**Hand-over after the visit to a façade contractor**

They set shopfront and façade glass on building sites. Today that takes a hired crane or eight men. They want a battery-driven glazing robot: a small vacuum lifter crane that one person steers on foot, and that picks up a pane, carries it to the opening and sets it.

**Glass**
- Up to 1125 kg with the pane 250 mm ahead of the nose and its middle 2 m up.
- 300 kg at 2 m ahead of the nose, and closer in at 4 m up.
- Panes up to 6.0 x 2.1 m, standing on a frame or lying flat. The crew may grip them 60 mm off centre.
- With the machine parked, the pane must turn right round in its own plane, swing 30 degrees each way and move 40 mm each way sideways.
- EN 13155 for building sites: after any single vacuum failure, the grip left must still hold twice the load.

**Getting about**
- Through a 1.1 m door, stripped for transit.
- At most 2.2 t without glass, for their goods lift.
- 3.5 km/h empty. With glass on, slowly, over floors with up to 2 % fall.
- Rain, dust and site knocks.

**Duty**
- Twenty panes a shift, then an overnight charge from a 230 V, 16 A socket.

**Business**
- We expect 40 a year. Works cost should stay under 60,000 euros.
- We are steel fabricators. There is no money for moulds or dies, and two fitters build each machine.

---

## What the glass asks

The full load is 1125 × 9.81 = 11.0 kN. Close in, it sets the strength of wrist and head. Far out, 300 kg sets the boom and the tipping. I rate full stroke at 330 kg for some margin.

The goods lift and the door pull the other way. I can't buy stability with weight or width.

## Staying upright within 2.2 tonnes

The front wheels drive, and a steered pair stands at the tail. Two 200 mm thick corner blocks (200 × 468 × 232 mm, 170 kg each) and a 40 mm floor slab of 181 kg are ballast. The batteries stand on the slab.

On its wheels the machine tips at an estimated 240 kg at full reach, which is too little. Two legs swing out at the nose. Their feet stand 1460 mm apart and 273 mm ahead of the front axle, and the estimate rises to 499 kg.

| Question | Chosen | Rejected, and why |
|---|---|---|
| Stability | Folding feet | Ballast alone: (499 − 240) × 2.64 m / 1.67 m = 410 kg more at the tail, so 2.4 t |
| Reach | Three boom sections, two strokes of 1000 mm | Two sections with one 2000 mm stroke: each about 2.4 m long, so the retracted pane stands almost 1 m further out |
| Tilt | Cylinder inside the boom, with rockers and links | Cylinder straight on the 105 mm crank: over 164 degrees its lever falls to 105 × cos 82° = 15 mm, or 1.4 kNm pulling and 1.9 pushing at the ends |
| Wrist oil | Valves at the boom tip, two hoses | Valves in the chassis: six hoses through the boom chain |
| Power to the turning head | Slip ring in the slewing drive's bore | Twisting cable: half a turn each way wants about 1 m of cable, and the bore is 115 mm long |
| Steering | By hand, twin free-running wheels | Powered axis: motor, encoder and brake, against the cost aim |

## Boom and telescope

The sections measure 168 × 188, 140 × 160 and 116 × 136 mm, with walls of 8, 6 and 6 mm. Greased acetal pads carry each sliding section at its own tail and in the mouth of the next larger one. At full stroke the middle section's pads are still 359 mm apart, so 330 kg alone puts 3.24 kN × 3.03 m / 0.359 m = 27 kN on the tail pads. A 25 mm frame stiffens each sliding tail. The walls under the pads then see an estimated 470 MPa. S355 yields at 355, so the halves are of S700MC, which bears 700 / 470 = 1.5 times as much. That counts plain plate only: the welds of frame and pad stops lie right at the pads, soften the steel and tire first. Their strength and life at twenty panes a shift have to be worked out before release.

Both telescope barrels ride on the middle section, on an 18 mm collar. The controller never lets the inner stage stand further out than the middle one.

## Force on each axis

Cylinders are rated at 200 bar.

| Axis | Asked | Given |
|---|---|---|
| Two wheel drives | 3125 kg × 9.81 × 0.04 (rolling and fall) × 0.228 m = 280 Nm | 600 Nm |
| Lift, level | Glass 11.0 kN × 2.25 m = 25 kNm, plus boom and head | 70 kNm |
| Telescope, drawing in | 30 kN at friction 0.2 (estimate) | 42 kN |
| Tilt, pane upright | Glass 11.0 × 0.544 = 6.0 kNm; about 7.1 with the head (estimate) | 7.4 kNm |
| Swivel, pane flat, 35° round, 50 mm shifted and 60 mm off centre | Glass 11.0 × (0.399 × sin 35° + 0.11 × cos 35°) = 3.5 kNm; about 3.9 with the head (estimate) | 4.2 kNm |
| Side shift | Two bars at 22.5 kN from the glass, friction 0.2: 9 kN; about 10 with the head (estimate) | 22 kN |
| Rotation, 60 mm off centre | 0.66 kNm | 0.9 kNm |
| Each leg, half of all weight | 15.3 kN × 0.54 m = 8.3 kNm | 8.7 kNm |

Holding valves lock the cylinders, and a self-locking worm holds the rotation. The kingpin turns in two taper roller bearings, and the boom, leg and wrist pivots run in dry bushes.

Two bars welded under the cradle's top plate meet the swivel actuator's foot at 35° either way. At the relief valve's 4.6 kNm a bar takes 4.6 / 0.072 = 64 kN on about 20 × 20 mm, or 160 MPa.

## Holding the pane when a line fails

Twelve 350 mm cups sit on eight removable arms. Two circuits feed six each, and neighbouring arms are on different circuits. The lips seal at 344 mm. At 0.8 bar and friction 0.5, one circuit holds 6 × 92,900 mm² × 0.08 N/mm² × 0.5 = 22.3 kN, which is 2.02 times the load.

Each circuit has its own pump, tank, valve and board. A back-up battery keeps the pumps running if the supply fails, and a horn has its own cell.

## Forty machines from plate, tube and bar

| Pieces | Material | Process and what it asks |
|---|---|---|
| Chassis, column, legs | S355 plate | Laser, some folded, welded; pin holes 0.3 mm over size, lined up on a mandrel |
| Ballast | S235 | Flame cut; corners chamfered past the welds |
| Boom sections | S700MC | Two halves each, folded to 20 or 14 mm inside, at least 2.3 times the wall; seam-welded with wire of the plate's strength |
| Slide pads | Acetal | Cut from 6 mm sheet, faced to suit |
| Wrist, cradle, carriage | S355 | Laser; bush seats bored; swivel stops sawn from 50 × 30 mm bar |
| Pivot pins, kingpin, axle | 42CrMo4 | Turned |
| Kingpin housing, rear hubs | C45 | Turned from hollow bar |
| Head frame, arms | S355 tube | Sawn, drilled in jigs |
| Cup discs | Aluminium 6061-T6 | Turned |
| Hood | DC01, 2 mm | Laser, folded, welded |
| Output board, four alike | FR4 | One layout for chassis and head |

None of these needs a mould or die. Cylinders, wheel drives, power pack, valves, slewing drive, slip ring, pumps, cup seals and energy chains are bought.

## Hoses and cables that move

Hoses climb between the column's legs. A chain on the left feeds the telescopes. One on the right takes two oil hoses and a cable to the tip. A coiled cable follows tilt, swivel and shift, and ends at the slip ring.

## Building and reaching it again

1. Weld and paint; press in the bushes.
2. Fit ballast, legs, steering, drives, batteries, hydraulics, electrics and wheels.
3. Nest the boom on a bench, pin it to the column, and slide the hood on from the front.
4. Hang wrist and head, then fit arms and cups.
5. Fill, bleed and load-test.

A hatch gives access to the fuses, oil filler, hand pump and the valves' hand levers. The slip ring comes out from the glass side after four screws, once its cable clip is slackened.

## Check against the brief

| Target | Verdict |
|---|---|
| 1125 kg, 250 mm ahead, 2 m up | To be tested. The axis sums hold: 2 m up, the boom stands at about 18° and the tilt gives 95.4 kN × 0.1025 m = 9.8 kNm; the 7.4 is for the boom near its top |
| 300 kg at 2 m | To be tested. The reach is 2.29 m. The walls under the pads see an estimated 470 MPa with 330 kg at full stroke, against a yield of 700 in plain S700MC (welds still open), and about 0.6 × 470 = 280 with 300 kg at 2 m and both stages equally out |
| 300 kg at 4 m up | Head reaches 4.43 m; load to be tested |
| 6.0 × 2.1 m panes | Cup pattern 3.11 × 1.56 m; handling to be tested |
| Standing or flat | Range is there: tilts 95° down, so flat with the boom at 5° or lower. A flat 2.1 m pane has its middle over 1 m ahead of the nose; load there to be tested |
| Full turn, 30°, 40 mm | Travel is 360°, 35° and 50 mm; free up to 55° of tilt. A 6 m pane needs its middle 3.2 m up to turn right round; to be tested |
| 60 mm off centre | Met for rotation: 0.66 of 0.9 kNm. Swivel and tilt have little to spare; to be tested |
| Twice the load on one circuit | Not shown on dry glass: 2.02 by calculation, if friction is 0.5 and the cups share evenly, which a grip 60 mm off centre upsets. One circuit has to be pulled at twice the load, and larger cups fitted if it slips. **Missed on wet glass:** at the handbook's friction of 0.2 to 0.3 one circuit holds 8.9 to 13.4 kN, or 0.8 to 1.2 times the load; friction on wet glass to be tested. The manual and a sign on the head's left cover forbid gripping until glass and cups are wiped dry. The miss stays open: the head needs ledges under the pane's edge or 2.5 times the cup area, or the contractor must accept 8900 / 2 / 9.81 = 454 kg on wet glass, which he has to be asked |
| 1.1 m door | Met: 967 mm over the folded feet, with arms off and head a quarter turned (876 mm) |
| 2.2 t | About 2.0 t by adding up the pieces; to be weighed |
| 3.5 km/h | Not shown: 3.5 km/h takes 58.3 / (2π × 0.228) = 41 rev/min at the wheel, to be confirmed from the drive's data sheet and a run |
| Driving with glass, 2 % fall | To be tested |
| Rain, dust, knocks | To be tested, once the hood's open slot over the batteries has a gaiter round the lift cylinder |
| Twenty panes | 4.8 kWh × 0.8 / 20 = 192 Wh a pane; to be tested |
| Overnight charge | 200 Ah / 25 A = 8 h plus finishing; to be tested |
| 60,000 euros | Not costed; hand steering, one shared board and plate work serve it. A priced parts list is due before release |
| Two fitters, 40 a year | Not shown: hours to be counted on the first machine; the ballast needs a hoist |
| One person steering | Hand force at the tiller to be measured |

Limits and open points:
- At pad friction 0.28, drawing in takes an estimated 45 kN, against 47 at the relief valve. The pads must stay greased; the pull has to be measured, and the 60 mm bore enlarged if it falls short.
- Near its ends the tilt gives only 4.5 and 3.0 kNm. With the boom 55° up and the tilt fully down, full glass alone asks 11.0 × 0.452 = 5.0 kNm, so a load limit by boom and tilt angle has to be worked out.
- On wheels at full stroke only 120 kg is allowed. A brake stop on a 3° downhill could overturn a loaded machine from 0.6 m/s, so it creeps at 0.25 m/s. The controller must enforce both limits by itself, which is still to be proved.
- With tilt fully up and swivel fully right, the cradle would press about 6 mm into the leads at the boom tip. It would first touch them just under 60° of tilt. So the wrist valves' driver, which reads the tilt cylinder's stroke, stops the tilt at 55°, where about 7 mm is left; the brief needs no more.
- The stowage sockets are 205 mm apart, so arms are stowed without their cups.

design.py (build123d, millimetres) builds the pieces and their assembly, and ends with product, the parts list, where each made piece names the folder of its shop programs. Its other words: bodies: what moves as one, the first standing still; joins: how the copies of a body hold; joints: a tree, each at 0 in the pose drawn; stops: copies that meet at the end of a range; loops: pins that close a linkage; rolls: how it runs on the floor; cables: drawn only; order: each copy with the way it comes from, and how far; show: about six seconds of the product at work; along: threaded on before the wire is fixed; prop: only held or worked on; in_place: wound, tied or threaded where it sits; yearly: how many are made in a year; spec: the ratings, loads, sizes and flows of such a product; drives: what moves each axis; tools: tool points with their payload. Part 1 of 7:

FILE: design.py
"""Glazing robot, 1125 kg: battery-driven chassis, three-section boom, four-axis wrist and a twelve-cup vacuum head.
x runs to the machine's right, y forward from the tail, z up. Boom pieces are drawn retracted, with y along the boom from its pivot."""
from functools import cache
from math import acos, atan2, cos, degrees, dist, hypot, radians, sin, tan

from build123d import *


# ---- Pose and ranges
LIFT, LIFT_RANGE = 50, (-15, 55)
OUT_1, OUT_2, STROKE = 845, 335, 1000
TILT, TILT_RANGE = -56, (-95, 69)
ROLL, SWIVEL_RANGE, SHIFT, LOCK, LEG_FOLD, LEG_JACK = 14.5, 35, 50, 80, 85, 6
PIN_PLAY, BUSH_PLAY, END_PLAY, PRESS, SEAT_FIT, TIGHT, WELD_GAP, PORT = 0.3, 0.1, 0.5, 0.04, 0.05, 0.08, 0.5, 18
PITCH = {3: 0.5, 4: 0.7, 5: 0.8, 6: 1, 8: 1.25, 10: 1.5, 12: 1.75, 16: 2, 20: 2.5}
CLEAR = {3: 3.4, 4: 4.5, 5: 5.5, 6: 6.6, 8: 9, 10: 11, 12: 13.5, 16: 17.5}
SUNK_HEAD = {5: 11.2, 6: 13.44, 8: 17.92, 12: 26.88}  # ISO 10642
SIDES = (-1, 1)
PIN_HEAD, PIN_FLAT, FLAG_T, FLAG_REACH = 4.5, 0.5, 5, 20  # a screwed flag on the flat of its head keeps each pivot pin from turning


def grid(across, along):
    return [(a, b) for b in along for a in across]


def around(centres, spots):
    return [(x + a, y + b) for x, y in centres for a, b in spots]


def circle_of(count, diameter, start=0, centre=(0, 0)):
    turns = [radians(start + 360 * k / count) for k in range(count)]
    return [(centre[0] + diameter / 2 * cos(t), centre[1] + diameter / 2 * sin(t)) for t in turns]


def swung(point, angle, centre=(0, 0)):
    c, s = cos(radians(angle)), sin(radians(angle))
    return centre[0] + point[0] * c - point[1] * s, centre[1] + point[0] * s + point[1] * c


def toward(a, b, length):
    return tuple(p + (q - p) * length / dist(a, b) for p, q in zip(a[:2], b[:2]))


def flag_screws(d, pins):
    """Where the flags of pins (centre, angle) are screwed to their plate."""
    return [swung((d / 2 + FLAG_REACH, 0), angle, centre) for centre, angle in pins]


# ---- Chassis
HALF, TAIL, NOSE, NOSE_T = 295, 470, 2130, 15
DECK_Z, DECK_T, TUB_TOP, TUB_LOW, TUB_T, TUB_RAKE = 740, 10, 495, 190, 10, 20
TUB_HEEL = TAIL + (TUB_TOP - TUB_LOW) * tan(radians(TUB_RAKE))
FLOOR_Z, FLOOR_END, UNDER_DECK = TUB_LOW + TUB_T, 1790, DECK_Z - DECK_T
SPINE_X, SPINE_T, TAIL_T, WEB_T = 95, 20, 6, 12
SPINE_IN = SPINE_X - SPINE_T
TAIL_SCREWS = grid((-60, 60), (557, 688))
BLOCK_Z, BLOCK_END, BLOCK_CHAMFER = (TUB_TOP + 1, UNDER_DECK - 2), TAIL - 2, 10  # the chamfers clear the spine's fillet welds
BLOCK_BOLTS = grid((80, 390), (sum(BLOCK_Z) / 2,))
PIVOT, BOOM_PIN = (295, 1285), 50
COLUMN_X, COLUMN_GAP, CHEEK_T, STRAP_T = 200, 105, 12, 5
COLUMN_LINE = [(400, DECK_Z), (205, 1295), (228, 1360), (290, 1372), (350, 1325), (570, DECK_Z)]
KNEE, BRACE_TOP = toward(*COLUMN_LINE[4:], 1050), 440  # rake and brace pass the column's moment to the tub's sides
CLAMP_AT, LEFT_LANES, RIGHT_LANES = (510, 765), [(-97 + 11 * k, 9) for k in range(4)], [(62, 13), (78, 14), (95, 14)]
STRAP_R, STRAP_W = 8, COLUMN_X - COLUMN_GAP - 2 * CHEEK_T
HOOD_X, HOOD_T, HOOD_R, HOOD_TOP, HOOD_LOW, HOOD_BEVEL = 297, 2, 3, 815, 462, 60
HOOD_REAR, HOOD_CREST, HOOD_END, HOOD_SLOPE = 482, 1600, 2040, 29
HOOD_NOTCH, HOOD_SLOT = (203, 548), (62, 1090)  # the slot for the lift cylinder
HOOD_SCREWS = grid((545, 1270, 1660, 2020), (478,))
HATCH_X, HATCH_Y, HATCH_LAP, HATCH_BAR = 228, (1110, 1588), 26, (20, 5)
HATCH_SCREWS = grid((14 - HATCH_X, HATCH_X - 14), (HATCH_Y[0] + 14, sum(HATCH_Y) / 2, HATCH_Y[1] - 14))
COLUMN_SCREWS = [(335, 1165), (362, 1070)]
GUARD_LINE, GUARD_W = [(1655, 385), (1745, 510), (2010, 510), (2110, 440)], 178
STOW_Y, STOW_Z, STOW_T = [705 + 205 * k for k in range(4)], (254, 458), 4
STOW_EARS, STOW_KNOB = [(-50, 425), (50, 425)], (0, 415)
SOCKET, SOCKET_WALL, ARM, ARM_WALL, LOCK_HOLE = 70, 4.5, 60, 4, 12.5
SWITCH_AT, SWITCH_SCREWS, LAMP_AT = (1610, 375), [(0, -30), (0, 30)], (58, 0)
LEVEL_AT, DECK_PORT, BULKHEAD_PORT = (0, 55), (45, 360), (45, 690)

# ---- Under the hood
SLAB_X, SLAB_Y, SLAB_T = 280, (735, 1775), 40
SLAB_Z = FLOOR_Z + SLAB_T
SLAB_BOLTS, EARTH_AT = grid((-150, 150), (765, 1750)), (1800, 420)
BATTERY, BATTERY_Y, BATTERY_PLAY, BATTERY_RAIL = (240, 522, 220), 1060, 7, 8  # the cases stand side by side; the lined pocket takes them 2 over or under size
POCKET, POCKET_H = (BATTERY[0] + BATTERY_PLAY, BATTERY[1] / 2 + BATTERY_PLAY), 8
BATTERY_AT = [(s * BATTERY[0] / 2, BATTERY_Y) for s in SIDES]
POSTS_AT = [(-75, 225), (75, 225)]
BATTERY_BOLTS, BAR_T = grid((-264, 264), (BATTERY_Y,)), 10
PACK_AT, PACK_FEET, FILLER, HAND_PUMP = (0, 1450), grid((-60, 60), (-100, 100)), (205, -62), (125, -62)
PACK_TOP, PACK_PORTS = 160, grid((-12, 12), (-50,))
SLOPE_AT, SLOPE_FEET = (100, 1665), [(-38, 0), (38, 0)]
SHELF_Z, SHELF_T, SHELF_Y = 499, 5, (1335, 1775)
SHELF_POSTS = grid((-260, 260), (1352, 1755))
SHELF_TOP = SHELF_Z + SHELF_T
BRIDGE_T, BRIDGE_POSTS = 8, grid((-267, 267), (1145, 1215))  # the valve bank stands over the batteries, with its levers under the hatch
BANK, BANK_AT, BANK_FEET, BANK_Z = (350, 80, 110), (0, 1180), grid((-190, 190), (-30, 30)), SHELF_Z + BRIDGE_T
BANK_SECTIONS = (-150, -100, -50, 50, 100, 150)  # left leg, both telescopes, lift, wrist, right leg
BANK_PORTS, BANK_END_PORTS = [(x + 12 * s, 60) for x in BANK_SECTIONS[1:-1] for s in SIDES], grid((0,), (40, 70))
BANK_INLETS, BANK_SOCKETS = [(x, 83) for x, _ in PACK_PORTS], grid((-150, -130, -110, -90), (112,))
TRACTION_AT, TRACTION_FEET = (120, 1665), grid((-105, 105), (-65, 65))
CHARGER_AT, CHARGER_FEET = (-130, 1440), grid((-110, 110), (-45, 45))
CONTACTOR_AT, FUSE_AT, SMALL_FEET = (60, 1440), (190, 1440), [(-45, 0), (45, 0)]
BRANCH_AT, BRANCH_FEET, BRANCH_WAYS, BRANCH_ROWS = (95, 1494), [(-82, 0), (82, 0)], (-55, -15, 55), (-10, 10)
SHELF_WINDOW, SHELF_NOTCH = (-240, 240, 1523, 1573), (-26, 26, 1320, 1380)
BOARD, BOARD_HOLES, BOARD_LIFT = (110, 70, 1.6), grid((-50, 50), (-30, 30)), 12
SHELF_BOARDS = [(-130, 1625), (-130, 1715)]
BUS_IN, BUS_OUT, OUTPUTS, PLUG_H = (46, -10), (46, 10), [(-19, -27), (19, -27)], 9  # the board's sockets

# ---- Wheels and steering
WHEEL_R, REAR_R, AXLE_Y, KINGPIN_Y, FRONT_TRACK, REAR_TRACK = 228, 212, 1900, 205, 390, 115
RIM_SEAT, RIM_FLANGE, RIM_HALF, RIM_DISC, PILOT, LUGS = 104, 130, 55, 8, 100, 14
WHEEL_BOLTS, DRIVE_D, DRIVE_BOLTS = circle_of(5, 135, 18), 140, circle_of(6, 166, 30)
HOUSING_D, HOUSING_Z, HOUSING_BOLTS = 100, 480, circle_of(4, 126, 45)
LOW_BEARING, TOP_BEARING, HUB_BEARING = (50, 80, 20), (45, 75, 20), (35, 72, 17)  # 32010, 32009, 6207
SEAL_T, SEAL_RING, NECK_D, KINGPIN_SHIM = 8, (55, 20), 60, 1  # shims under the top washer set the taper bearings, which are packed with grease between two seals
LOW_Z, TOP_Z = HOUSING_Z + SEAL_T + 2, DECK_Z + 3 - SEAL_RING[1]
HUB_Z, AXLE_D, FOOT_D, FOOT_Z = (-60, 30), 44, 70, (REAR_R - 50, REAR_R + 50)
DOG_SCREW, DOG_D, DOG_L, DOG_HOLE, DOG_DEPTH = 35, 8.5, 6, 9, 7  # the point of an ISO 4028 M12 set screw stands in a hole in the cross axle and holds it both ways
FLANGE_Z, FLANGE_T, FLANGE_D, KEY_D, KEY_AF = 743, 15, 160, 36, 30
LOBE_R, LOBE_HALF, STOP_R, STOP_HEAD = 122, 28, 112, 16
STOP_ANGLE = LOCK + LOBE_HALF + 90 - degrees(acos(STOP_HEAD / 2 / STOP_R))
STEER_STOPS = [swung((0, -STOP_R), s * STOP_ANGLE, (0, KINGPIN_Y)) for s in SIDES]
POST_FOOT_Z, POST_T, POST_GAP, POST_SCREWS = FLANGE_Z + FLANGE_T, 10, 41, grid((-47, 47), (-33, 33))
POST_Z, POST_PORT = POST_FOOT_Z + POST_T, (0, 815)
POST_LINE = [(45, POST_Z), (45, 860), (5, 1003), (-110, 1030)]
POST_BACK = [(-140, 965), (-75, 950), (-38, 865), (-38, POST_Z)]
TILLER_AT, TILLER_RISE, TILLER_SWING, TILLER_SIZE, TILLER_LENGTH = (-180, 1013), 12, 30, (40, 60, 4), 350
TILLER_BAR = 12
TILLER_STOPS = [swung((-45, -(TILLER_SIZE[1] + TILLER_BAR) / 2), -TILLER_RISE, TILLER_AT),
                swung((40, -(TILLER_SIZE[1] + TILLER_BAR) / 2), -TILLER_RISE - TILLER_SWING, TILLER_AT)]
BUTTON_AT = (-420, 42)
GRIP_SCREWS, GRIP_PLATE_T, HOLDER_SCREWS = grid((-338, -282), (-16, 16)), 3, [(0, -135), (0, -100)]
POST_NOTCHES = (-210, -180)

# ---- Stabilisers, drawn with x along the leg
LEG_PIVOT, LEG_DROP, LEG_LENGTH, LEG_EYE, LEG_RAM_FOOT = (190, 215), 17, 565, (520, 68), (105, 372)
LEG_GAP, LEG_HALF, LEG_T, LEG_PIN, LEG_TUBE, LEG_BUSH = 86, 36, 12, 25, 48, (25, 28, 25)
LEG_Y, BRACKET_Y = NOSE + LEG_GAP / 2, NOSE + LEG_GAP
SOLE_T, FOOT_PIN_Z = 5, LEG_PIVOT[1] - LEG_LENGTH * sin(radians(LEG_DROP))
FOOT_SWING = (-101.5, 14.5)
NOSE_PINS = [(s * x, z) for x, z in (LEG_PIVOT, LEG_RAM_FOOT) for s in SIDES]
LEG_OD, LEG_BORE, LEG_ROD_D, LEG_BASE, LEG_BLOCK_X = 80, 70, 40, 34, 25
LEG_PORT_R, LEG_PORT_ANGLES, SWIVEL_L, NOSE_SLOT = 60, (55, 80), 45, 24  # the ports point through slots in the nose, and the hoses flex inside the tub
LEG_PORTS = [swung((LEG_PORT_R, 0), a)[::-1] for a in LEG_PORT_ANGLES]
LEG_SWITCHES, SWITCH_L, CONNECTOR_L = grid((-250, 250), (312,)), 35, 25  # the barrel covers its switch only while the leg is down
LEG_EYES = [swung(LEG_EYE, a - LEG_DROP, LEG_PIVOT) for a in (LEG_FOLD, -LEG_JACK, 0)]  # at full stroke a foot stands 55 below the tyres
LEG_RAM = [dist(LEG_RAM_FOOT, eye) for eye in LEG_EYES]
LEG_SWEEP = [degrees(atan2(z - LEG_RAM_FOOT[1], x - LEG_RAM_FOOT[0])) for x, z in LEG_EYES]
NOSE_FLAGS, LEG_FLAGS = list(zip(NOSE_PINS, (0, 180, 270, 270))), [(LEG_EYE, 225), ((LEG_LENGTH, 0), 180)]

# ---- Boom: width, height, corner radius, tail, mouth, wall
AXIS_Z, COLLAR_T, EAR_T = 178, 12, 18
OUTER, MIDDLE, INNER = (168, 188, 28, -175, 1270, 8), (140, 160, 20, -170, 1315, 6), (116, 136, 20, -118, 1420, 6)
BOOM_X, BOOM_LOW, BOOM_TOP = OUTER[0] / 2, AXIS_Z - OUTER[1] / 2, AXIS_Z + OUTER[1] / 2
PAD_L, PAD_T, PAD_SET, PAD_PLAY = 80, 5.8, 7, 0.2  # the greased pads are faced to suit their pair of sections
KEEPER_T, KEEPER_Y, KEEPER_SIDE, KEEPER_RIB = 4, (-110, 7), 6, 12  # from the mouth; the keeper's windows take the pads' drag
KEEPER_SCREWS = grid((-24, 24), (-98,))
TAIL_PAD_L, TAIL_SET, PAD_STOP, TAIL_FRAME_T, TAIL_WINDOW = 50, 34, (70, 8, 3), 25, 60  # each tail pad lies between two stops, over the tail frame
PAD_SCREWS, PAD_WEAR = grid((-24, 24), (-11, 11)), 2
PAD_SINK = SUNK_HEAD[5] + 2 * PAD_WEAR
HEEL_FRAME_T, HEEL_CAP_T, HEEL_SCREWS = 8, 3, grid((-58, 58), (AXIS_Z - 68, AXIS_Z + 68))
HEEL_T, HEEL_TUBE, HEEL_BUSH = 15, 80, (50, 55, 40)
LIFT_FOOT, LIFT_EYE, LIFT_PIN, LIFT_EYE_W, LIFT_LUG_T, DOUBLER_T = (540, 540), (1000, 20), 40, 96, 15, 10
LIFT_RAM = [dist(LIFT_FOOT, swung(LIFT_EYE, a, PIVOT)) for a in (*LIFT_RANGE, LIFT)]
COLUMN_FLAGS, LIFT_FLAGS = [(LIFT_FOOT, 90), (PIVOT, 285)], [(LIFT_EYE, 140)]
LIFT_BLOCK, LIFT_TAPS, TRANSDUCER = (380, 480), grid((-15, 15), (72,)), (22, 45)  # the transducers read both chambers, inside the counterbalance valve
EYES_AT, EYE_T = grid((-50, 50), (510, 1090)), 12
TELE_X, TELE_Z, TELE_OD, TELE_BORE, TELE_ROD, TELE_LENGTH, TELE_CLOSED, TELE_PIN = -148, (222, 117), 70, 60, 30, 1112, 1186, 25
TELE_FACE, EAR_EDGE, EAR_Z, RIB_T, RIB_DEPTH = MIDDLE[4] - EAR_T, TELE_X - 50, (58, 282), 12, 50
TELE_EYES = TELE_FACE - TELE_CLOSED, TELE_FACE - TELE_LENGTH + TELE_CLOSED
TELE_BOLTS, TELE_EYE_W, TELE_GAP, TELE_LUG_T = grid((-33, 33), (-33, 33)), 26, 29, 10
TELE_GRIP, CLAMP_HALF = TELE_GAP + 2 * TELE_LUG_T, 47
ANCHOR_PIN, ANCHOR_BOSS, ANCHOR_RECESS = 30, (60, 24), (41, 6)
VALVES_Y, VALVE_PAD, VALVE_T, VALVE_SCREWS = (340, 515), 43, 44, [(0, -40), (0, 40)]
VALVE_PADS = TELE_FACE - VALVES_Y[0], VALVES_Y[1] - TELE_FACE + TELE_LENGTH
TELE_PORTS, PIPE_LIFT = (32, 1066), 35  # from the foot: one port to each chamber
CLAMP_Y, CLAMP_T = 405, 20
CHAIN_X, CHAIN_H, CHAIN_Z, CHAIN_FIXED, CHAIN_LINK = (102, 194), 40, (66, 266), 1235, 66
LOOP_X, LOOP_H, LOOP_Z, LOOP_FIXED, LOOP_LINK = (-198, -138), 28, (-95, 58), 960, 46
BAND_T, COVER_TAIL, COVER_Z, COVER_POSTS = 4, 85, CHAIN_Z[1] + 16, grid((BOOM_X + 7.5,), (220, 670, 1120))
TRAY_T, TRAY_R, HANGERS_Y, HANGER_T = 3, 4, (310, 900), 10
SENSOR_SCREWS, SENSOR_PAD = [(0, 330), (0, 450)], 6
LASERS, LASER_WINDOW = grid((71.5,), (38, 63)), 8  # the lower beam meets the right tip plate, the upper one the middle collar

# ---- Wrist, from the tilt pin
TIP, TIP_T, WRIST_PIN, WRIST_TUBE, WRIST_BUSH, LINK_BUSH = (1705, 102), 15, 30, 56, (30, 34, 30), (30, 34, 15)
TIP_X, TIP_ROOT = INNER[0] / 2, -380
ROCKER_AT, ROCKER_L, LINK_L, CRANK, TILT_FOOT = (-130, -90), 202, 176, (0, 105), (-1140, 74)
TILT_OD, TILT_BORE, TILT_ROD_D, TILT_BASE, TILT_PORTS = 100, 90, 45, 44, grid((-33, 33), (24,))
TILT_CAP, TILT_GUIDE, TILT_SOCKET = 12, 110, (0, 34)  # the head block guides the rod
HOSE_PORT_Y, HOSE_PORT_D = -345, 50  # the tilt hoses leave through the section's floor, behind the linkage
TIP_FLAGS, ROCKER_FLAGS, CRANK_FLAGS = [(ROCKER_AT, 110), ((0, 0), 180)], [((0, ROCKER_L), 0)], [(CRANK, 330)]
ROD_EYE_W, LINK_X, LINK_T, ROCKER_X, ROCKER_T = 32, 16.5, 15, 32, 12
SEAT_X, SEAT_Y, SEAT_T, SEAT_Z = 82, 55, 15, (-25, 135)
SEAT_BOLTS, SEAT_DOWELS, SEAT_DOWEL = grid((-67, 67), (0, 110)), grid((-62, 62), (55,)), 16
SWIVEL_AT, SWIVEL_PORTS = (145, 55), grid((96,), (-45, -70))
WRIST_VALVE_AT, WRIST_VALVE_SCREWS = (-205, 20), [(-40, 0), (40, 0)]
BULKHEAD_Y, BULKHEAD_PORTS = -235, grid((118, 148, 178), (152,))


def elbow(tilt):
    """Where rod, rockers and links meet."""
    crank = swung(CRANK, tilt)
    span = dist(ROCKER_AT, crank)
    lean = degrees(acos((ROCKER_L ** 2 + span ** 2 - LINK_L ** 2) / (2 * ROCKER_L * span)))
    return swung((ROCKER_L, 0), degrees(atan2(crank[1] - ROCKER_AT[1], crank[0] - ROCKER_AT[0])) + lean, ROCKER_AT)


TILT_RAM = [dist(TILT_FOOT, elbow(a)) for a in (TILT_RANGE[1], TILT_RANGE[0], TILT)]
TILT_HEAD = TILT_BASE + TILT_RAM[1] - TILT_RAM[0] + TILT_BORE / 2 + TILT_CAP
TILT_FACE = TILT_HEAD + TILT_GUIDE

# ---- Cradle and carriage, from the swivel axis
CRADLE_X, CRADLE_Z, CRADLE_Y, CRADLE_T, END_T = 190, 110, (80, 165), 15, 20
SWIVEL_PIN, SWIVEL_FLANGE, SWIVEL_HOLES = 40, 17, circle_of(10, 86, 90)  # the lower flange drives, through its dowels
STOP_BAR, STOP_X, STOP_FRONT = (30, 50), 75.5, 70  # two bars under the cradle's top meet the actuator's foot at the ends of the swivel
SWIVEL_BOLTS, SWIVEL_DOWELS = [SWIVEL_HOLES[k] for k in (0, 2, 3, 5, 7, 8)], [SWIVEL_HOLES[k] for k in (1, 4, 6, 9)]
BAR_D, BAR_Y, BAR_Z, BAR_BUSH = 40, 122, 68, (40, 44, 25)
SLIDER_X, SLIDER_T, FACE_Y, FACE_T = 93, 25, 167, 15
SHIFT_SHIM = 3  # a pack at each end of the rod takes up what the welded cradle is off
SHIFT_END = CRADLE_X - END_T - SHIFT_SHIM
RING_BOLTS, PLUNGER_Z, PLUNGER_PIN = circle_of(8, 136, 22.5), 152, 12
LOCK_BOSSES, LOCK_BOSS = circle_of(4, 2 * PLUNGER_Z), (30, 8)  # the plunger locks the head at each quarter turn
INLET_Z, INLET_D, INLET_Y, INLET_SLOT = 35, 22, 155, (23, 28)  # the slip ring's inlet stands in a slot, which turns its housing and leaves it free to centre
CLIP_X, CLIP_D, CLIP_W, CLIP_T, CLIP_REACH, CLIP_SPACER = 110, 18, 12, 2, 20, (5.3, 10, 6)  # the clip holds the cable clear of the cradle's end and the swivel actuator
SLIDER_BACK, CLIP_Z = CRADLE_Y[0] + 5, INLET_Z + CLIP_REACH
CLIP_SEAT = SLIDER_BACK - CLIP_SPACER[2]
CLIP_Y = CLIP_SEAT - CLIP_D / 2
GLASS_Y = 385

# ---- Head, from the middle of the glass face; its back is -y
FRAME_X, FRAME_Z, FRAME_Y, FRAME_W, FRAME_WALL = 410, 230, (-190, -70), 40, 6
WEB_Y, COVER_T, COVER_SEAM = (-88, -78), 3, 18  # the cover's halves draw out sideways from behind the carriage
COVER_Y = FRAME_Y[0] - COVER_T
RAIL_SCREWS = grid((-360, -105, 105, 220), (210,)), grid((-360, -105, 105, 360), (-210,))
COVER_SCREWS = RAIL_SCREWS[0] + RAIL_SCREWS[1] + grid((FRAME_W / 2 - FRAME_X, FRAME_X - FRAME_W / 2), (0,))
ARM_Y, LONG_Z, SHORT_X, SOCKET_L = -111, 190, 370, 170
LONG_ARM, LONG_CUPS, SHORT_ARM, SHORT_CUP, ARM_LOCK = (415, 1410), (938, 1380), (235, 805), 603, 130
ARM_SCREWS = (250, 370)  # from an arm's inner end
SLANT, SLANT_Z, SLANT_L = 35, 280, 225
CUP_D, DISC_D, DISC_Y, BOSS_D, SHOULDER, SPIDER_T = 350, 270, (-26, -14), 150, 40, 15
SPIDER_Y, SPACER_D, SPACER_WALL = ARM_Y + ARM / 2, 25, 6  # the spacer keeps the bolt from crushing the arm
SEAT_WASHER, SHOULDER_HOLE = (8.4, 16, 1.6), 11.5
BOSS_Y, CUP_SCREWS, NIPPLE_AT = SPIDER_Y + SHOULDER + SEAT_WASHER[2], grid((-42, 42), (-42, 42)), (0, 95)  # the cup floats on four shoulder screws, which only pull
SPIGOT_D, SPIGOT_PILOT, SPIGOT_REACH, CUP_BUSH, CUP_BORE_DEPTH = 29.7, 20, 9, (30, 34, 15), 17  # a spigot in a bush carries the upright pane, and its end stops the cup's float
SPRING_D, SPRING_WIRE, SPRING_L = 16, 2, SHOULDER - SPIDER_T
GREEN_Y, RED_Y, STEM_HOLE, TEE_ARM, TEE_H = -156, -128, 12.5, 20, 16  # each coupling's stem passes through its rail to a fitting under the cover
COUPLINGS = [(-250, GREEN_Y), (-170, RED_Y), (-90, GREEN_Y), (90, RED_Y), (170, GREEN_Y), (250, RED_Y)]
LINE_ENDS = (COUPLINGS[1], COUPLINGS[4]), (COUPLINGS[0], COUPLINGS[5])  # top rail, bottom rail
RAIL_PLUGS = grid((-215, 215), (-168,))
GAUGES, GAUGE_SCREWS = [(-105, 148), (105, 148)], circle_of(3, 75, 90)
RECEIVER_AT, RECEIVER_SCREWS, GLANDS = (346, 166), grid((-60, 0), (-55, 5)), [(145, -45), (335, -60)]  # the receiver's gland is in the cover; the supply's is in the web
SLEW_BOLTS, RING_D, SLEW_BORE = circle_of(8, 180, 22.5), 170, 100
SLIP_D, SLIP_Y, SLIP_SHAFT, SLIP_DRUM, DRUM_Y = 95, (-195, -92), 30, 50, (-175, -104)  # a slip ring in the slewing drive's bore takes the supply across the rotation
SLIP_FLANGE, SLIP_PILOT, SLIP_SCREWS = (130, 4), (SLEW_BORE - 0.5, 6), circle_of(4, 115, 45)  # it is put in from the glass side
SLIP_FACE = WEB_Y[1] + SLIP_FLANGE[1]
TANKS_AT, TANK_FEET = [(-255, 118), (255, 118)], [(-100, 0), (100, 0)]
PUMPS_AT, PUMP_FEET = [(-200, 15), (200, 15)], [(-70, 0), (70, 0)]
BLOCKS_AT, BLOCK_FEET = [(-325, 20), (325, 20)], [(0, -42), (0, 42)]
BOX, BOX_WALL, BOX_AT, BOX_BOARDS, BOX_SCREWS = (250, 100, 38), 3, (-240, -110), [(-58, 0), (58, 0)], grid((-118, 118), (-43, 43))
HEAD_BOARDS, HEAD_LEADS = around([BOX_AT], BOX_BOARDS), grid((-27, -15, 19), (OUTPUTS[0][1],))  # horn, pump, valve block
BACKUP_AT, BACKUP_FEET, HORN_AT = (0, 137), [(-72, 0), (72, 0)], (200, -48)
SIGN, SIGN_AT = (140, 60, 1), (-290, 100)
PANE, PANE_AT = (6000, 28, 2100), (60, -25)

# ---- Where the links stand
STEER = Pos(0, KINGPIN_Y, 0)
TILLER = STEER * Pos(0, *TILLER_AT) * Rot(-TILLER_RISE, 0, 0)
BOOM = Pos(0, *PIVOT) * Rot(LIFT, 0, 0)
MID = BOOM * Pos(0, OUT_1, 0)
FLY = MID * Pos(0, OUT_2, 0)
WRIST = FLY * Pos(0, *TIP)
KNUCKLE = WRIST * Rot(TILT, 0, 0)
CRADLE = KNUCKLE * Pos(0, *SWIVEL_AT)
HEAD = CRADLE * Pos(0, GLASS_Y, 0) * Rot(0, ROLL, 0)
HOOD_NOSE = Pos(0, HOOD_CREST, HOOD_TOP) * Rot(-HOOD_SLOPE, 0, 0)
HANDS = [Rot(0, 0, 180), Rot(0, 0, 0)]  # left, right
LEGS = [Pos(0, LEG_Y, 0) * hand * Pos(LEG_PIVOT[0], 0, LEG_PIVOT[1]) * Rot(0, LEG_DROP, 0) for hand in HANDS]
FEET = [leg * Pos(LEG_LENGTH, 0, 0) * Rot(0, -LEG_DROP, 0) * Pos(0, 0, -FOOT_PIN_Z) for leg in LEGS]
FRONT = [Pos(s * FRONT_TRACK, AXLE_Y, WHEEL_R) * Rot(0, s * 90, 0) for s in SIDES]
REAR = [Pos(s * REAR_TRACK, KINGPIN_Y, REAR_R) * Rot(0, s * 90, 0) for s in SIDES]
DRIVES = [wheel * Pos(0, 0, HALF - FRONT_TRACK) * Rot(0, 0, 90) for wheel in FRONT]
STOWS = [Pos(s * HALF, y, 0) * hand for s, hand in zip(SIDES, HANDS) for y in STOW_Y]
CORNERS = [(1, 1), (-1, 1), (-1, -1), (1, -1)]
LONGS = [HEAD * Pos(0, ARM_Y, b * LONG_Z) * Rot(0, 0 if a > 0 else 180, 0) for a, b in CORNERS]
SHORTS = [HEAD * Pos(a * SHORT_X, ARM_Y, 0) * Rot(0, -90 * b, 0) for a, b in CORNERS]
MIDDLES = [HEAD * Pos(0, ARM_Y, 0) * Rot(0, 90 * s, 0) for s in SIDES]
QUARTERS = [HEAD * Pos(0, ARM_Y, 0) * Rot(*turn) for turn in ((0, 0, 0), (0, 0, 180), (0, 180, 0), (180, 0, 0))]
RAILS = [HEAD * Rot(0, turn, 0) * Pos(0, 0, FRAME_Z) for turn in (0, 180)]
RECEIVER = HEAD * Pos(RECEIVER_AT[0], COVER_Y, RECEIVER_AT[1])
ARM_LOCKS = [(a * x, b * z) for x, z in ((FRAME_X + ARM_LOCK, LONG_Z), (SHORT_X, FRAME_Z + ARM_LOCK)) for a, b in CORNERS]
CUPS = [HEAD * Pos(a * x, 0, b * LONG_Z) for a, b in CORNERS for x in LONG_CUPS] + [HEAD * Pos(a * SHORT_X, 0, b * SHORT_CUP) * Rot(0, -90 * a, 0) for a, b in CORNERS]


def spot(frame, x=0, y=0, z=0):
    return tuple((frame * Pos(x, y, z)).position)


def way(frame, x=0, y=0, z=0):
    return tuple(Vector(spot(frame, x, y, z)) - Vector(spot(frame)))


def aimed(start, end, pin=(1, 0, 0), beyond=0):
    """A place on the line from start to end, with z along it and x along the pins."""
    return Location(Plane(start, x_dir=pin, z_dir=Vector(end) - Vector(start))) * Pos(0, 0, beyond)


def point(axis, level, a, b):
    return {"x": (level, a, b), "y": (a, level, b), "z": (a, b, level)}[axis]


def heads(facing, level, spots, frame=Pos(0, 0, 0)):
    """Places for screws, washers and pins whose heads look along facing."""
    turn = {"+x": Rot(0, 90, 0), "-x": Rot(0, -90, 0), "+y": Rot(-90, 0, 0), "-y": Rot(90, 0, 0), "+z": Rot(0, 0, 0), "-z": Rot(180, 0, 0)}[facing]
    return [frame * Pos(*point(facing[1], level, a, b)) * turn for a, b in spots]


def flagged(facing, level, pins, frame=Pos(0, 0, 0)):
    """Places for pins (centre, angle) and their flags, with x toward the flag's screw."""
    axis, out = facing[1], int(facing[0] + "1")
    return [frame * Location(Plane(point(axis, level, *centre), point(axis, 0, *swung((1, 0), angle)), point(axis, out, 0, 0))) for centre, angle in pins]


def pin_end(place, grip, lift=0):
    """The far end of a pin, for its washer and bolt."""
    return place * Pos(0, 0, -grip - END_PLAY - lift) * Rot(180, 0, 0)


def walls(frame, section, y, lift=0):
    """A place on each of a boom section's four walls, z outward."""
    return [frame * Pos(0, y, AXIS_Z) * Rot(0, 90 * k, 0) * Pos(0, 0, section[1 - k % 2] / 2 + lift) for k in range(4)]


def mouth_places(frame, section, lift, spots=((0, 0),)):
    """Places on the four walls of a section's mouth."""
    return [wall * Pos(*at, 0) for wall in walls(frame, section, section[4], lift) for at in spots]


def tail_places(frame, section, lift=0, spots=((0, 0),)):
    """Places on the four walls of a section's tail, from the middle of the pads."""
    return [wall * Pos(*at, 0) for wall in walls(frame, section, section[3] + TAIL_SET, lift) for at in spots]


def flat_half(section):
    return section[0] / 2 - section[2]


def windows(section):
    """The middles of the two mouth pads that a section slides on."""
    return [(s * (flat_half(section) + KEEPER_RIB / 2) / 2, -PAD_SET - PAD_L / 2) for s in SIDES]


def halves(frame):
    """The left and the right half of a boom section."""
    return [frame * Pos(0, 0, AXIS_Z) * Rot(0, turn, 0) for turn in (180, 0)]


LIFT_BARREL = aimed((0, *LIFT_FOOT), spot(BOOM, 0, *LIFT_EYE))
TILT_BARREL = aimed(spot(WRIST, 0, *TILT_FOOT), spot(WRIST, 0, *elbow(TILT)))
ROCKER = aimed(spot(WRIST, 0, *ROCKER_AT), spot(WRIST, 0, *elbow(TILT)))
LINK = aimed(spot(WRIST, 0, *elbow(TILT)), spot(KNUCKLE, 0, *CRANK))
LEG_BARRELS = [aimed((s * LEG_RAM_FOOT[0], LEG_Y, LEG_RAM_FOOT[1]), (s * LEG_EYES[2][0], LEG_Y, LEG_EYES[2][1]), (0, s, 0)) for s in SIDES]
TELE_BARRELS = [aimed(spot(MID, TELE_X, TELE_FACE - k * TELE_LENGTH, z), spot(MID, TELE_X, TELE_EYES[k], z), way(MID, z=2 * k - 1)) for k, z in enumerate(TELE_Z)]
TELE_PINS = [heads("+z", z + TELE_GRIP / 2, [(TELE_X, y)], frame)[0] for frame, y, z in zip((BOOM, FLY), TELE_EYES, TELE_Z)]
PAD_STOPS = [(0, s * ((TAIL_PAD_L + PAD_STOP[1]) / 2 + PAD_PLAY)) for s in SIDES]
ANCHOR_GRIP = 2 * (TIP_X - ANCHOR_RECESS[1])
ANCHOR = heads("-x", -ANCHOR_GRIP / 2, [TILT_FOOT], WRIST)[0]
COLUMN_PINS, LIFT_PINS = flagged("-x", -COLUMN_X, COLUMN_FLAGS), flagged("-x", -LIFT_EYE_W / 2 - 1 - LIFT_LUG_T, LIFT_FLAGS, BOOM)
NOSE_PLACES = flagged("+y", BRACKET_Y + NOSE_T, NOSE_FLAGS[:2]) + flagged("-y", NOSE - NOSE_T, NOSE_FLAGS[2:])
LEG_PINS = [place for leg in LEGS for place in flagged("+y", LEG_HALF, LEG_FLAGS, leg)]
LEG_SWIVELS = heads("+x", LEG_BLOCK_X, LEG_PORTS, LEG_BARRELS[0]) + heads("-x", -LEG_BLOCK_X, LEG_PORTS, LEG_BARRELS[1])
TIP_PINS = flagged("-x", -TIP_X - TIP_T, TIP_FLAGS, WRIST)
LINK_PINS = flagged("-x", -ROCKER_X - ROCKER_T, ROCKER_FLAGS, ROCKER) + flagged("-x", -ROCKER_X - ROCKER_T, CRANK_FLAGS, KNUCKLE)
FLAGS = (LEG_PIN, NOSE_PLACES + LEG_PINS), (BOOM_PIN, COLUMN_PINS), (LIFT_PIN, LIFT_PINS), (WRIST_PIN, TIP_PINS + LINK_PINS)
TEES = [rail * Pos(*at, -FRAME_W) for rail, ends in zip(RAILS, LINE_ENDS) for at in COUPLINGS if at not in ends]
ELBOWS = [rail * Pos(*at, -FRAME_W) * HANDS[at[0] < 0] for rail, ends in zip(RAILS, LINE_ENDS) for at in ends]
BOARD_BOX = heads("-y", WEB_Y[0], [BOX_AT], HEAD)[0]

# ---- Features
CUT = Mode.SUBTRACT
SKETCH_PLANE = {"x": Plane.YZ, "y": Plane.XZ, "z": Plane.XY}


def rect(a0, a1, b0, b1, r=0):
    return [(a0, b0, r), (a1, b0, r), (a1, b1, r), (a0, b1, r)]


def mirrored(half):
    return [*half, *[(-c[0], *c[1:]) for c in reversed(half)]]


def edges_of(corners):
    """Lines and arcs through corners (a, b) or (a, b, radius)."""
    marks = []
    for before, here, after in zip(corners[-1:] + corners, corners, corners[1:] + corners[:1]):
        at = Vector(here[:2])
        u, v = ((Vector(c[:2]) - at).normalized() for c in (before, after))
        r, half = here[2] if len(here) > 2 else 0, radians(u.get_angle(v)) / 2
        marks.append((at + u * r / tan(half), at + (u + v).normalized() * (r / sin(half) - r), at + v * r / tan(half)))
    arcs = [Edge.make_three_point_arc(*m) for m in marks if (m[0] - m[2]).length > 1e-6]
    return arcs + [Edge.make_line(a[2], b[0]) for a, b in zip(marks, marks[1:] + marks[:1]) if (a[2] - b[0]).length > 1e-6]


def outline(corners, plane=Plane.XY):
    with BuildSketch(plane) as sketch:
        make_face(edges_of(list(corners)))
    return sketch.sketch


def plate(axis, start, end, corners, mode=Mode.ADD):
    """An outline extruded along an axis."""
    plane = SKETCH_PLANE[axis].shift_origin((0, 0, 0))
    sketch = outline(corners, Plane(point(axis, min(start, end), 0, 0), plane.x_dir, plane.z_dir))
    extrude(sketch, abs(end - start), dir=point(axis, 1, 0, 0), mode=mode)


def rounds(axis, start, end, d, spots=((0, 0),), mode=Mode.ADD):
    with Locations(*heads("+" + axis, (start + end) / 2, spots)):
        Cylinder(d / 2, abs(end - start), mode=mode)


def holes(axis, start, end, d, spots=((0, 0),)):
    rounds(axis, start, end, d, spots, CUT)


def turned(profile, axis="z", mode=Mode.ADD):
    """A profile (radius, level) revolved about an axis."""
    plane = {"z": Plane.XZ, "y": Plane.XY, "x": Plane((0, 0, 0), (0, 1, 0), (0, 0, -1))}[axis]
    revolve(outline(profile, plane), Axis((0, 0, 0), point(axis, 1, 0, 0)), mode=mode)


def blind(facing, level, d, depth, spots=((0, 0),)):
    """Tapped holes that end in the drill's point."""
    core, deep = (d - PITCH[d]) / 2, depth + 3 * PITCH[d]
    with BuildPart(mode=Mode.PRIVATE) as tool:
        turned([(0, 0), (d / 2, 0), (d / 2, -depth), (core, -depth), (core, -deep), (0, -deep - 0.6 * core)])
    with Locations(*heads(facing, level, spots)):
        add(tool.part, mode=CUT)


def countersunk(facing, level, d, depth, spots):
    """Holes for ISO 10642 screws."""
    with Locations(*heads(facing, level, spots)):
        CounterSinkHole(CLEAR[d] / 2, SUNK_HEAD[d] / 2, depth, counter_sink_angle=90)


def hollow(axis, start, end, width, height, wall, r, centre=(0, 0)):
    """A rectangular hollow section."""
    for inset, mode in ((0, Mode.ADD), (wall, CUT)):
        a, b = width / 2 - inset, height / 2 - inset
        plate(axis, start, end, rect(centre[0] - a, centre[0] + a, centre[1] - b, centre[1] + b, r - inset), mode)


def folded(axis, start, end, line, t, r):
    """Sheet of thickness t that lies to the left of line, bent at its corners to the inside radius r."""
    runs = [(Vector(b) - Vector(a)).normalized() for a, b in zip(line, line[1:])]
    near, far = [], []
    for at, u, v in zip(line, runs[:1] + runs, runs + runs[-1:]):
        turn, mid = u.cross(v).Z, (u + v).normalized()
        inner = Vector(at) + Vector(-mid.Y, mid.X) * t / mid.dot(u)
        radii = (0, 0) if abs(turn) < 1e-9 else (r + t, r) if turn > 0 else (r, r + t)
        near.append((*at, radii[0]))
        far.append((inner.X, inner.Y, radii[1]))
    plate(axis, start, end, near + far[::-1])


def sleeve(bore, d, length, lead=0.5):
    """A ring on z = 0, with lead-in chamfers."""
    a, b = bore / 2, d / 2
    turned([(a + lead, 0), (b - lead, 0), (b, lead), (b, length - lead), (b - lead, length), (a + lead, length), (a, length - lead), (a, lead)])


def fittings(facing, level, spots, flats=17):
    """Hose ends screwed into a valve's ports."""
    for at in spots:
        hexagon(facing[1], level, level + int(facing[0] + "1") * PORT, flats, at)


def hexagon(axis, start, end, flats, centre=(0, 0), mode=Mode.ADD):
    plate(axis, start, end, circle_of(6, flats / cos(radians(30)), 0, centre), mode)


# ---- Standard parts
@cache
def hex_bolt(d, length):
    flats, high = {6: (10, 4), 8: (13, 5.3), 10: (16, 6.4), 12: (18, 7.5), 16: (24, 10)}[d]
    with BuildPart() as part:
        hexagon("z", 0, high, flats)
        rounds("z", -length, 0, d)
    return part.part


@cache
def cap_screw(d, length):
    head, key = {3: (5.5, 2.5), 4: (7, 3), 5: (8.5, 4), 6: (10, 5), 8: (13, 6), 10: (16, 8), 12: (18, 10)}[d]
    with BuildPart() as part:
        turned([(0, -length), (d / 2, -length), (d / 2, 0), (head / 2, 0), (head / 2, 0.9 * d), (head / 2 - 0.1 * d, d), (0, d)])
        hexagon("z", d / 2, d, key, mode=CUT)
    return part.part


@cache
def button_screw(d, length):
    head, high, key = {3: (5.7, 1.65, 2), 4: (7.6, 2.2, 2.5), 5: (9.5, 2.75, 3), 6: (10.5, 3.3, 4), 8: (14, 4.4, 5)}[d]
    with BuildPart() as part:
        turned([(0, -length), (d / 2, -length), (d / 2, 0), (head / 2, 0), (head / 2, 0.3 * high), (0.3 * head, high), (0, high)])
        hexagon("z", 0.4 * high, high, key, mode=CUT)
    return part.part


@cache
def sunk_screw(d, length):
    with BuildPart() as part:
        turned([(0, -length), (d / 2, -length), (d / 2, -0.62 * d), (SUNK_HEAD[d] / 2, 0), (0, 0)])
        hexagon("z", -0.4 * d, 0, {5: 3, 6: 4, 8: 5, 12: 8}[d], mode=CUT)
    return part.part


@cache
def set_screw(d, length):
    with BuildPart() as part:
        rounds("z", DOG_L - length, 0, d)
        rounds("z", -length, DOG_L - length, DOG_D)
        hexagon("z", -d / 2, 0, d / 2, mode=CUT)
    return part.part


@cache
def dowel(d, length):
    """A slotted spring pin as it sits, sprung in from 0.5 over size; it gives to holes that were made apart"""
    wall, slot = {12: 2.5, 16: 3}[d], 1
    with BuildPart() as part:
        sleeve(d - 2 * wall, d + PRESS, length)
        plate("z", 0, length, rect(0, d, -slot / 2, slot / 2), CUT)
    return part.part


@cache
def make_shoulder_screw():
    with BuildPart() as part:
        turned([(0, -SHOULDER - 13), (4, -SHOULDER - 13), (4, -SHOULDER), (5, -SHOULDER), (5, 0), (8, 0), (8, 6.5), (7.5, 7), (0, 7)])
        hexagon("z", 3, 7, 5, mode=CUT)
    return part.part

@cache
def nut(d, flats, high, collar=0):
    with BuildPart() as part:
        hexagon("z", 0, high, flats)
        if collar:
            rounds("z", high, high + collar, flats - 2)
        holes("z", 0, high + collar, d)
    return part.part


@cache
def washer(bore, d, t):
    with BuildPart() as part:
        rounds("z", 0, t, d)
        holes("z", 0, t, bore)
    return part.part


@cache
def make_end_washer():
    with BuildPart() as part:
        rounds("z", 0, 5, 40)
        with Locations((0, 0, 5)):
            CounterSinkHole(CLEAR[6] / 2, SUNK_HEAD[6] / 2, counter_sink_angle=90)
    return part.part


@cache
def shaft_seal(shaft, d):
    with BuildPart() as part:
        r = shaft / 2
        turned([(r, 0), (d / 2, 0), (d / 2, SEAL_T), (d / 2 - 2, SEAL_T), (d / 2 - 2, 2), (r + 2, 2), (r + 2, SEAL_T - 2), (r, SEAL_T - 2)])
    return part.part


@cache
def bush(bore, d, length):
    with BuildPart() as part:
        sleeve(bore + BUSH_PLAY / 2, d + TIGHT, length, 0.3)
    return part.part


@cache
def bearing_ring(size, outer):
    bore, d, width = size
    split = bore + 0.4 * (d - bore)
    with BuildPart() as part:
        sleeve(*((split + 0.1, d) if outer else (bore, split)), width)
        grow = 0.05 * outer
        turned(rect(split / 2 - 1, split / 2 + 4 + grow, width / 4 - grow if size == HUB_BEARING else 0, 3 * width / 4 + grow), mode=CUT if outer else Mode.ADD)
    return part.part


@cache
def grommet(hole, wall, bore):
    r = hole / 2
    with BuildPart() as part:
        turned([(bore / 2, 2), (r + 3, 2, 1), (r + 3, 0), (r, 0), (r, -wall), (r + 1, -wall), (r, -wall - 2), (bore / 2, -wall - 2)])
    return part.part


@cache
def make_standoff():
    with BuildPart() as part:
        hexagon("z", 0, BOARD_LIFT, 5.5)
        rounds("z", -6, 0, 3)
        holes("z", BOARD_LIFT - 7, BOARD_LIFT, 3)
    return part.part


# ---- Pins: head at z = 0, tapped at the far end for a washer and bolt
def pin(d, grip, thread=None, flat=True):
    r, head, length, thread = (d - BUSH_PLAY / 2) / 2, d / 2 + PIN_HEAD, grip + END_PLAY, thread or (16 if d > 30 else 10)
    with BuildPart() as part:
        turned([(0, -length), (r - 1, -length), (r, 1 - length), (r, 0), (head, 0), (head, FLAG_T - 1), (head - 1, FLAG_T), (0, FLAG_T)])
        blind("-z", -length, thread, 2 * thread + 2)
        if flat:
            plate("z", 0, FLAG_T, rect(d / 2 + PIN_FLAT, d, -d, d), CUT)
    return part.part


def pin_flag(d):
    eye, screw = d / 2 + PIN_HEAD + PIN_PLAY / 2, (d / 2 + FLAG_REACH, 0)
    with BuildPart() as part:
        with BuildSketch():
            Circle(d / 2 + 10)
            with Locations(screw):
                Circle(8.5)
            slope = degrees(acos((d / 2 + 1.5) / screw[0]))
            make_face(edges_of([swung((d / 2 + 10, 0), -slope), swung((8.5, 0), -slope, screw), swung((8.5, 0), slope, screw), swung((d / 2 + 10, 0), slope)]))
        extrude(amount=FLAG_T)
        with BuildPart(mode=CUT):
            rounds("z", 0, FLAG_T, 2 * eye)
            plate("z", 0, FLAG_T, rect(-d, d / 2 + PIN_FLAT + PIN_PLAY / 2, -d, d), Mode.INTERSECT)
        holes("z", 0, FLAG_T, CLEAR[6], [screw])
    return part.part


@cache
def make_leg_flag():
    return pin_flag(LEG_PIN)


@cache
def make_column_flag():
    return pin_flag(BOOM_PIN)


@cache
def make_lift_flag():
    return pin_flag(LIFT_PIN)


@cache
def make_wrist_flag():
    return pin_flag(WRIST_PIN)


@cache
def make_column_pin():
    return pin(BOOM_PIN, 2 * COLUMN_X)


@cache
def make_lift_pin():
    return pin(LIFT_PIN, LIFT_EYE_W + 2 + 2 * LIFT_LUG_T)


@cache
def make_tip_pin():
    return pin(WRIST_PIN, 2 * (TIP_X + TIP_T))


@cache
def make_link_pin():
    return pin(WRIST_PIN, 2 * (ROCKER_X + ROCKER_T))


@cache
def make_nose_pin():
    return pin(LEG_PIN, LEG_GAP + 2 * NOSE_T)


@cache
def make_load_pin():
    """It reads the cylinder's thrust, and so what the foot bears"""
    with BuildPart() as part:
        add(make_nose_pin())
        rounds("z", FLAG_T, CONNECTOR_L, 14)
    return part.part


@cache
def make_leg_pin():
    return pin(LEG_PIN, 2 * LEG_HALF)


@cache
def make_anchor_pin():
    return pin(ANCHOR_PIN, ANCHOR_GRIP, 6, flat=False)


@cache
def make_telescope_pin():
    return pin(TELE_PIN, TELE_GRIP, flat=False)


# ---- Chassis
@cache
def make_tub_floor():
    with BuildPart() as part:
        folded("x", TUB_T - HALF, HALF - TUB_T, [toward((TAIL, TUB_TOP), (TUB_HEEL, TUB_LOW), 8), (TUB_HEEL, TUB_LOW), (FLOOR_END, TUB_LOW)], TUB_T, 24)
        holes("z", TUB_LOW, FLOOR_Z, 10, SLAB_BOLTS)
    return part.part


@cache
def make_tub_side():
    front, lobe = NOSE - NOSE_T, WHEEL_R - 105
    with BuildPart() as part:
        plate("x", 0, TUB_T, [(TAIL, TUB_TOP), (TUB_HEEL, TUB_LOW, 34), (AXLE_Y - 105, TUB_LOW, 10), (AXLE_Y - 65, lobe, 30), (AXLE_Y + 65, lobe, 30), (AXLE_Y + 105, TUB_LOW, 10), (front, TUB_LOW), (front, TUB_TOP)])
        holes("x", 0, TUB_T, DRIVE_D + 0.5, [(AXLE_Y, WHEEL_R)])
        holes("x", 0, TUB_T, CLEAR[10], around([(AXLE_Y, WHEEL_R)], DRIVE_BOLTS))
        holes("x", 0, TUB_T, 36, [SWITCH_AT])
        holes("x", 0, TUB_T, 8, around([(y, 0) for y in STOW_Y], STOW_EARS))
        holes("x", 0, TUB_T, 6, HOOD_SCREWS + around([SWITCH_AT], SWITCH_SCREWS))
    return part.part


@cache
def make_nose_plate():
    with BuildPart() as part:
        plate("y", NOSE - NOSE_T, NOSE, mirrored([(232, 172), (HALF, TUB_LOW), (HALF, TUB_TOP)]))
        holes("y", NOSE - NOSE_T, NOSE, LEG_PIN + PIN_PLAY, NOSE_PINS)
        holes("y", NOSE - NOSE_T, NOSE, 6, flag_screws(LEG_PIN, NOSE_FLAGS[2:]))
        holes("y", NOSE - NOSE_T, NOSE, 12, LEG_SWITCHES)
        first, last = LEG_SWEEP[1] + LEG_PORT_ANGLES[0], LEG_SWEEP[0] + LEG_PORT_ANGLES[1]
        with BuildSketch(Plane.XZ.offset(-NOSE)):
            SlotArc(Edge.make_three_point_arc(*[swung((LEG_PORT_R, 0), a, LEG_RAM_FOOT) for a in (first, (first + last) / 2, last)]), NOSE_SLOT)
            mirror(about=Plane.YZ)
        extrude(amount=NOSE_T, both=True, mode=CUT)
    return part.part


@cache
def make_nose_bracket():
    with BuildPart() as part:
        plate("y", BRACKET_Y, BRACKET_Y + NOSE_T, mirrored([(232, 172, 30), (232, 245, 30), (135, 410, 30)]))
        holes("y", BRACKET_Y, BRACKET_Y + NOSE_T, LEG_PIN + PIN_PLAY, NOSE_PINS)
        holes("y", BRACKET_Y, BRACKET_Y + NOSE_T, 6, flag_screws(LEG_PIN, NOSE_FLAGS[:2]))
    return part.part


@cache
def make_nose_web():
    with BuildPart() as part:
        plate("z", 0, NOSE_T, rect(-100, 100, NOSE, BRACKET_Y))
    return part.part


@cache
def make_bulkhead():
    with BuildPart() as part:
        plate("y", TAIL, TAIL + TUB_T, rect(-HALF, HALF, TUB_TOP, DECK_Z))
        holes("y", TAIL, TAIL + TUB_T, 30, [BULKHEAD_PORT])
    return part.part


@cache
def make_spine_plate():
    with BuildPart() as part:
        plate("x", 0, SPINE_T, rect(TAIL_T, TAIL, TUB_TOP, UNDER_DECK))
        holes("x", 0, SPINE_T, 16, BLOCK_BOLTS)
    return part.part


@cache
def make_spine_floor():
    with BuildPart() as part:
        plate("z", TUB_TOP, TUB_TOP + WEB_T, rect(-SPINE_IN, SPINE_IN, TAIL_T + WEB_T, TAIL))
        holes("z", TUB_TOP, TUB_TOP + WEB_T, HOUSING_D + PIN_PLAY, [(0, KINGPIN_Y)])
        holes("z", TUB_TOP, TUB_TOP + WEB_T, 10, around([(0, KINGPIN_Y)], HOUSING_BOLTS))
    return part.part


@cache
def make_tail_web():
    with BuildPart() as part:
        plate("y", TAIL_T, TAIL_T + WEB_T, rect(-SPINE_IN, SPINE_IN, TUB_TOP, UNDER_DECK))
        holes("y", TAIL_T, TAIL_T + WEB_T, 8, TAIL_SCREWS)
    return part.part


@cache
def make_tail_cover():
    with BuildPart() as part:
        plate("y", 0, TAIL_T, rect(1 - SPINE_X, SPINE_X - 1, TUB_TOP, UNDER_DECK - 0.5, 2))
        holes("y", 0, TAIL_T, CLEAR[8], TAIL_SCREWS)
    return part.part


@cache
def make_deck():
    with BuildPart() as part:
        plate("z", UNDER_DECK, DECK_Z, [(-HALF, 0, 3), (HALF, 0, 3), (HALF, TAIL), (-HALF, TAIL)])
        holes("z", UNDER_DECK, DECK_Z, HOUSING_D + PIN_PLAY, [(0, KINGPIN_Y)])
        holes("z", UNDER_DECK, DECK_Z, 30, [DECK_PORT])
        holes("z", UNDER_DECK, DECK_Z, 10, STEER_STOPS)
    return part.part


@cache
def make_column_cheek():
    foot, *crown, _ = COLUMN_LINE
    front, slope = TAIL + TUB_T, tan(radians(TUB_RAKE))
    corner = TUB_HEEL + TUB_T * tan(radians(45 - TUB_RAKE / 2)), FLOOR_Z
    rake = front, FLOOR_Z + (corner[0] - front) / slope
    with BuildPart() as part:
        plate("x", 0, CHEEK_T, [foot, *[(*c, STRAP_R + STRAP_T) for c in crown], (*KNEE, 20), (KNEE[0], FLOOR_Z), (corner[0] + 24, FLOOR_Z), toward(corner, rake, 24), rake, (front, DECK_Z)])
        holes("x", 0, CHEEK_T, 16, [(front, DECK_Z)])
        holes("x", 0, CHEEK_T, BOOM_PIN + PIN_PLAY, [PIVOT, LIFT_FOOT])
        holes("x", 0, CHEEK_T, 6, flag_screws(BOOM_PIN, COLUMN_FLAGS))
        holes("x", 0, CHEEK_T, 8, COLUMN_SCREWS)
    return part.part


@cache
def make_column_brace():
    with BuildPart() as part:
        plate("y", KNEE[0], KNEE[0] + WEB_T, rect(TUB_T - HALF, HALF - TUB_T, FLOOR_Z, BRACE_TOP, 5))
    return part.part


@cache
def hose_clamp(side):
    (y, z), lanes = CLAMP_AT, LEFT_LANES if side < 0 else RIGHT_LANES
    with BuildPart() as part:
        plate("z", z, z + 25, rect(side * 53, side * COLUMN_GAP, y - 16, y + 16, 2))
        for x, d in lanes:
            holes("z", z, z + 25, d, [(x, y)])
    return part.part


@cache
def make_earth_stud():
    with BuildPart() as part:
        turned([(0, 0), (6, 0), (6, 3), (3, 3), (3, 15), (0, 15)])
    return part.part


@cache
def make_column_back():
    with BuildPart() as part:
        folded("x", 0, STRAP_W, [toward(COLUMN_LINE[4], COLUMN_LINE[3], 5), *COLUMN_LINE[3::-1]], STRAP_T, STRAP_R)
    return part.part


@cache
def make_column_front():
    with BuildPart() as part:
        folded("x", 0, STRAP_W, [COLUMN_LINE[5], toward(COLUMN_LINE[4], COLUMN_LINE[5], 5)], STRAP_T, STRAP_R)
    return part.part
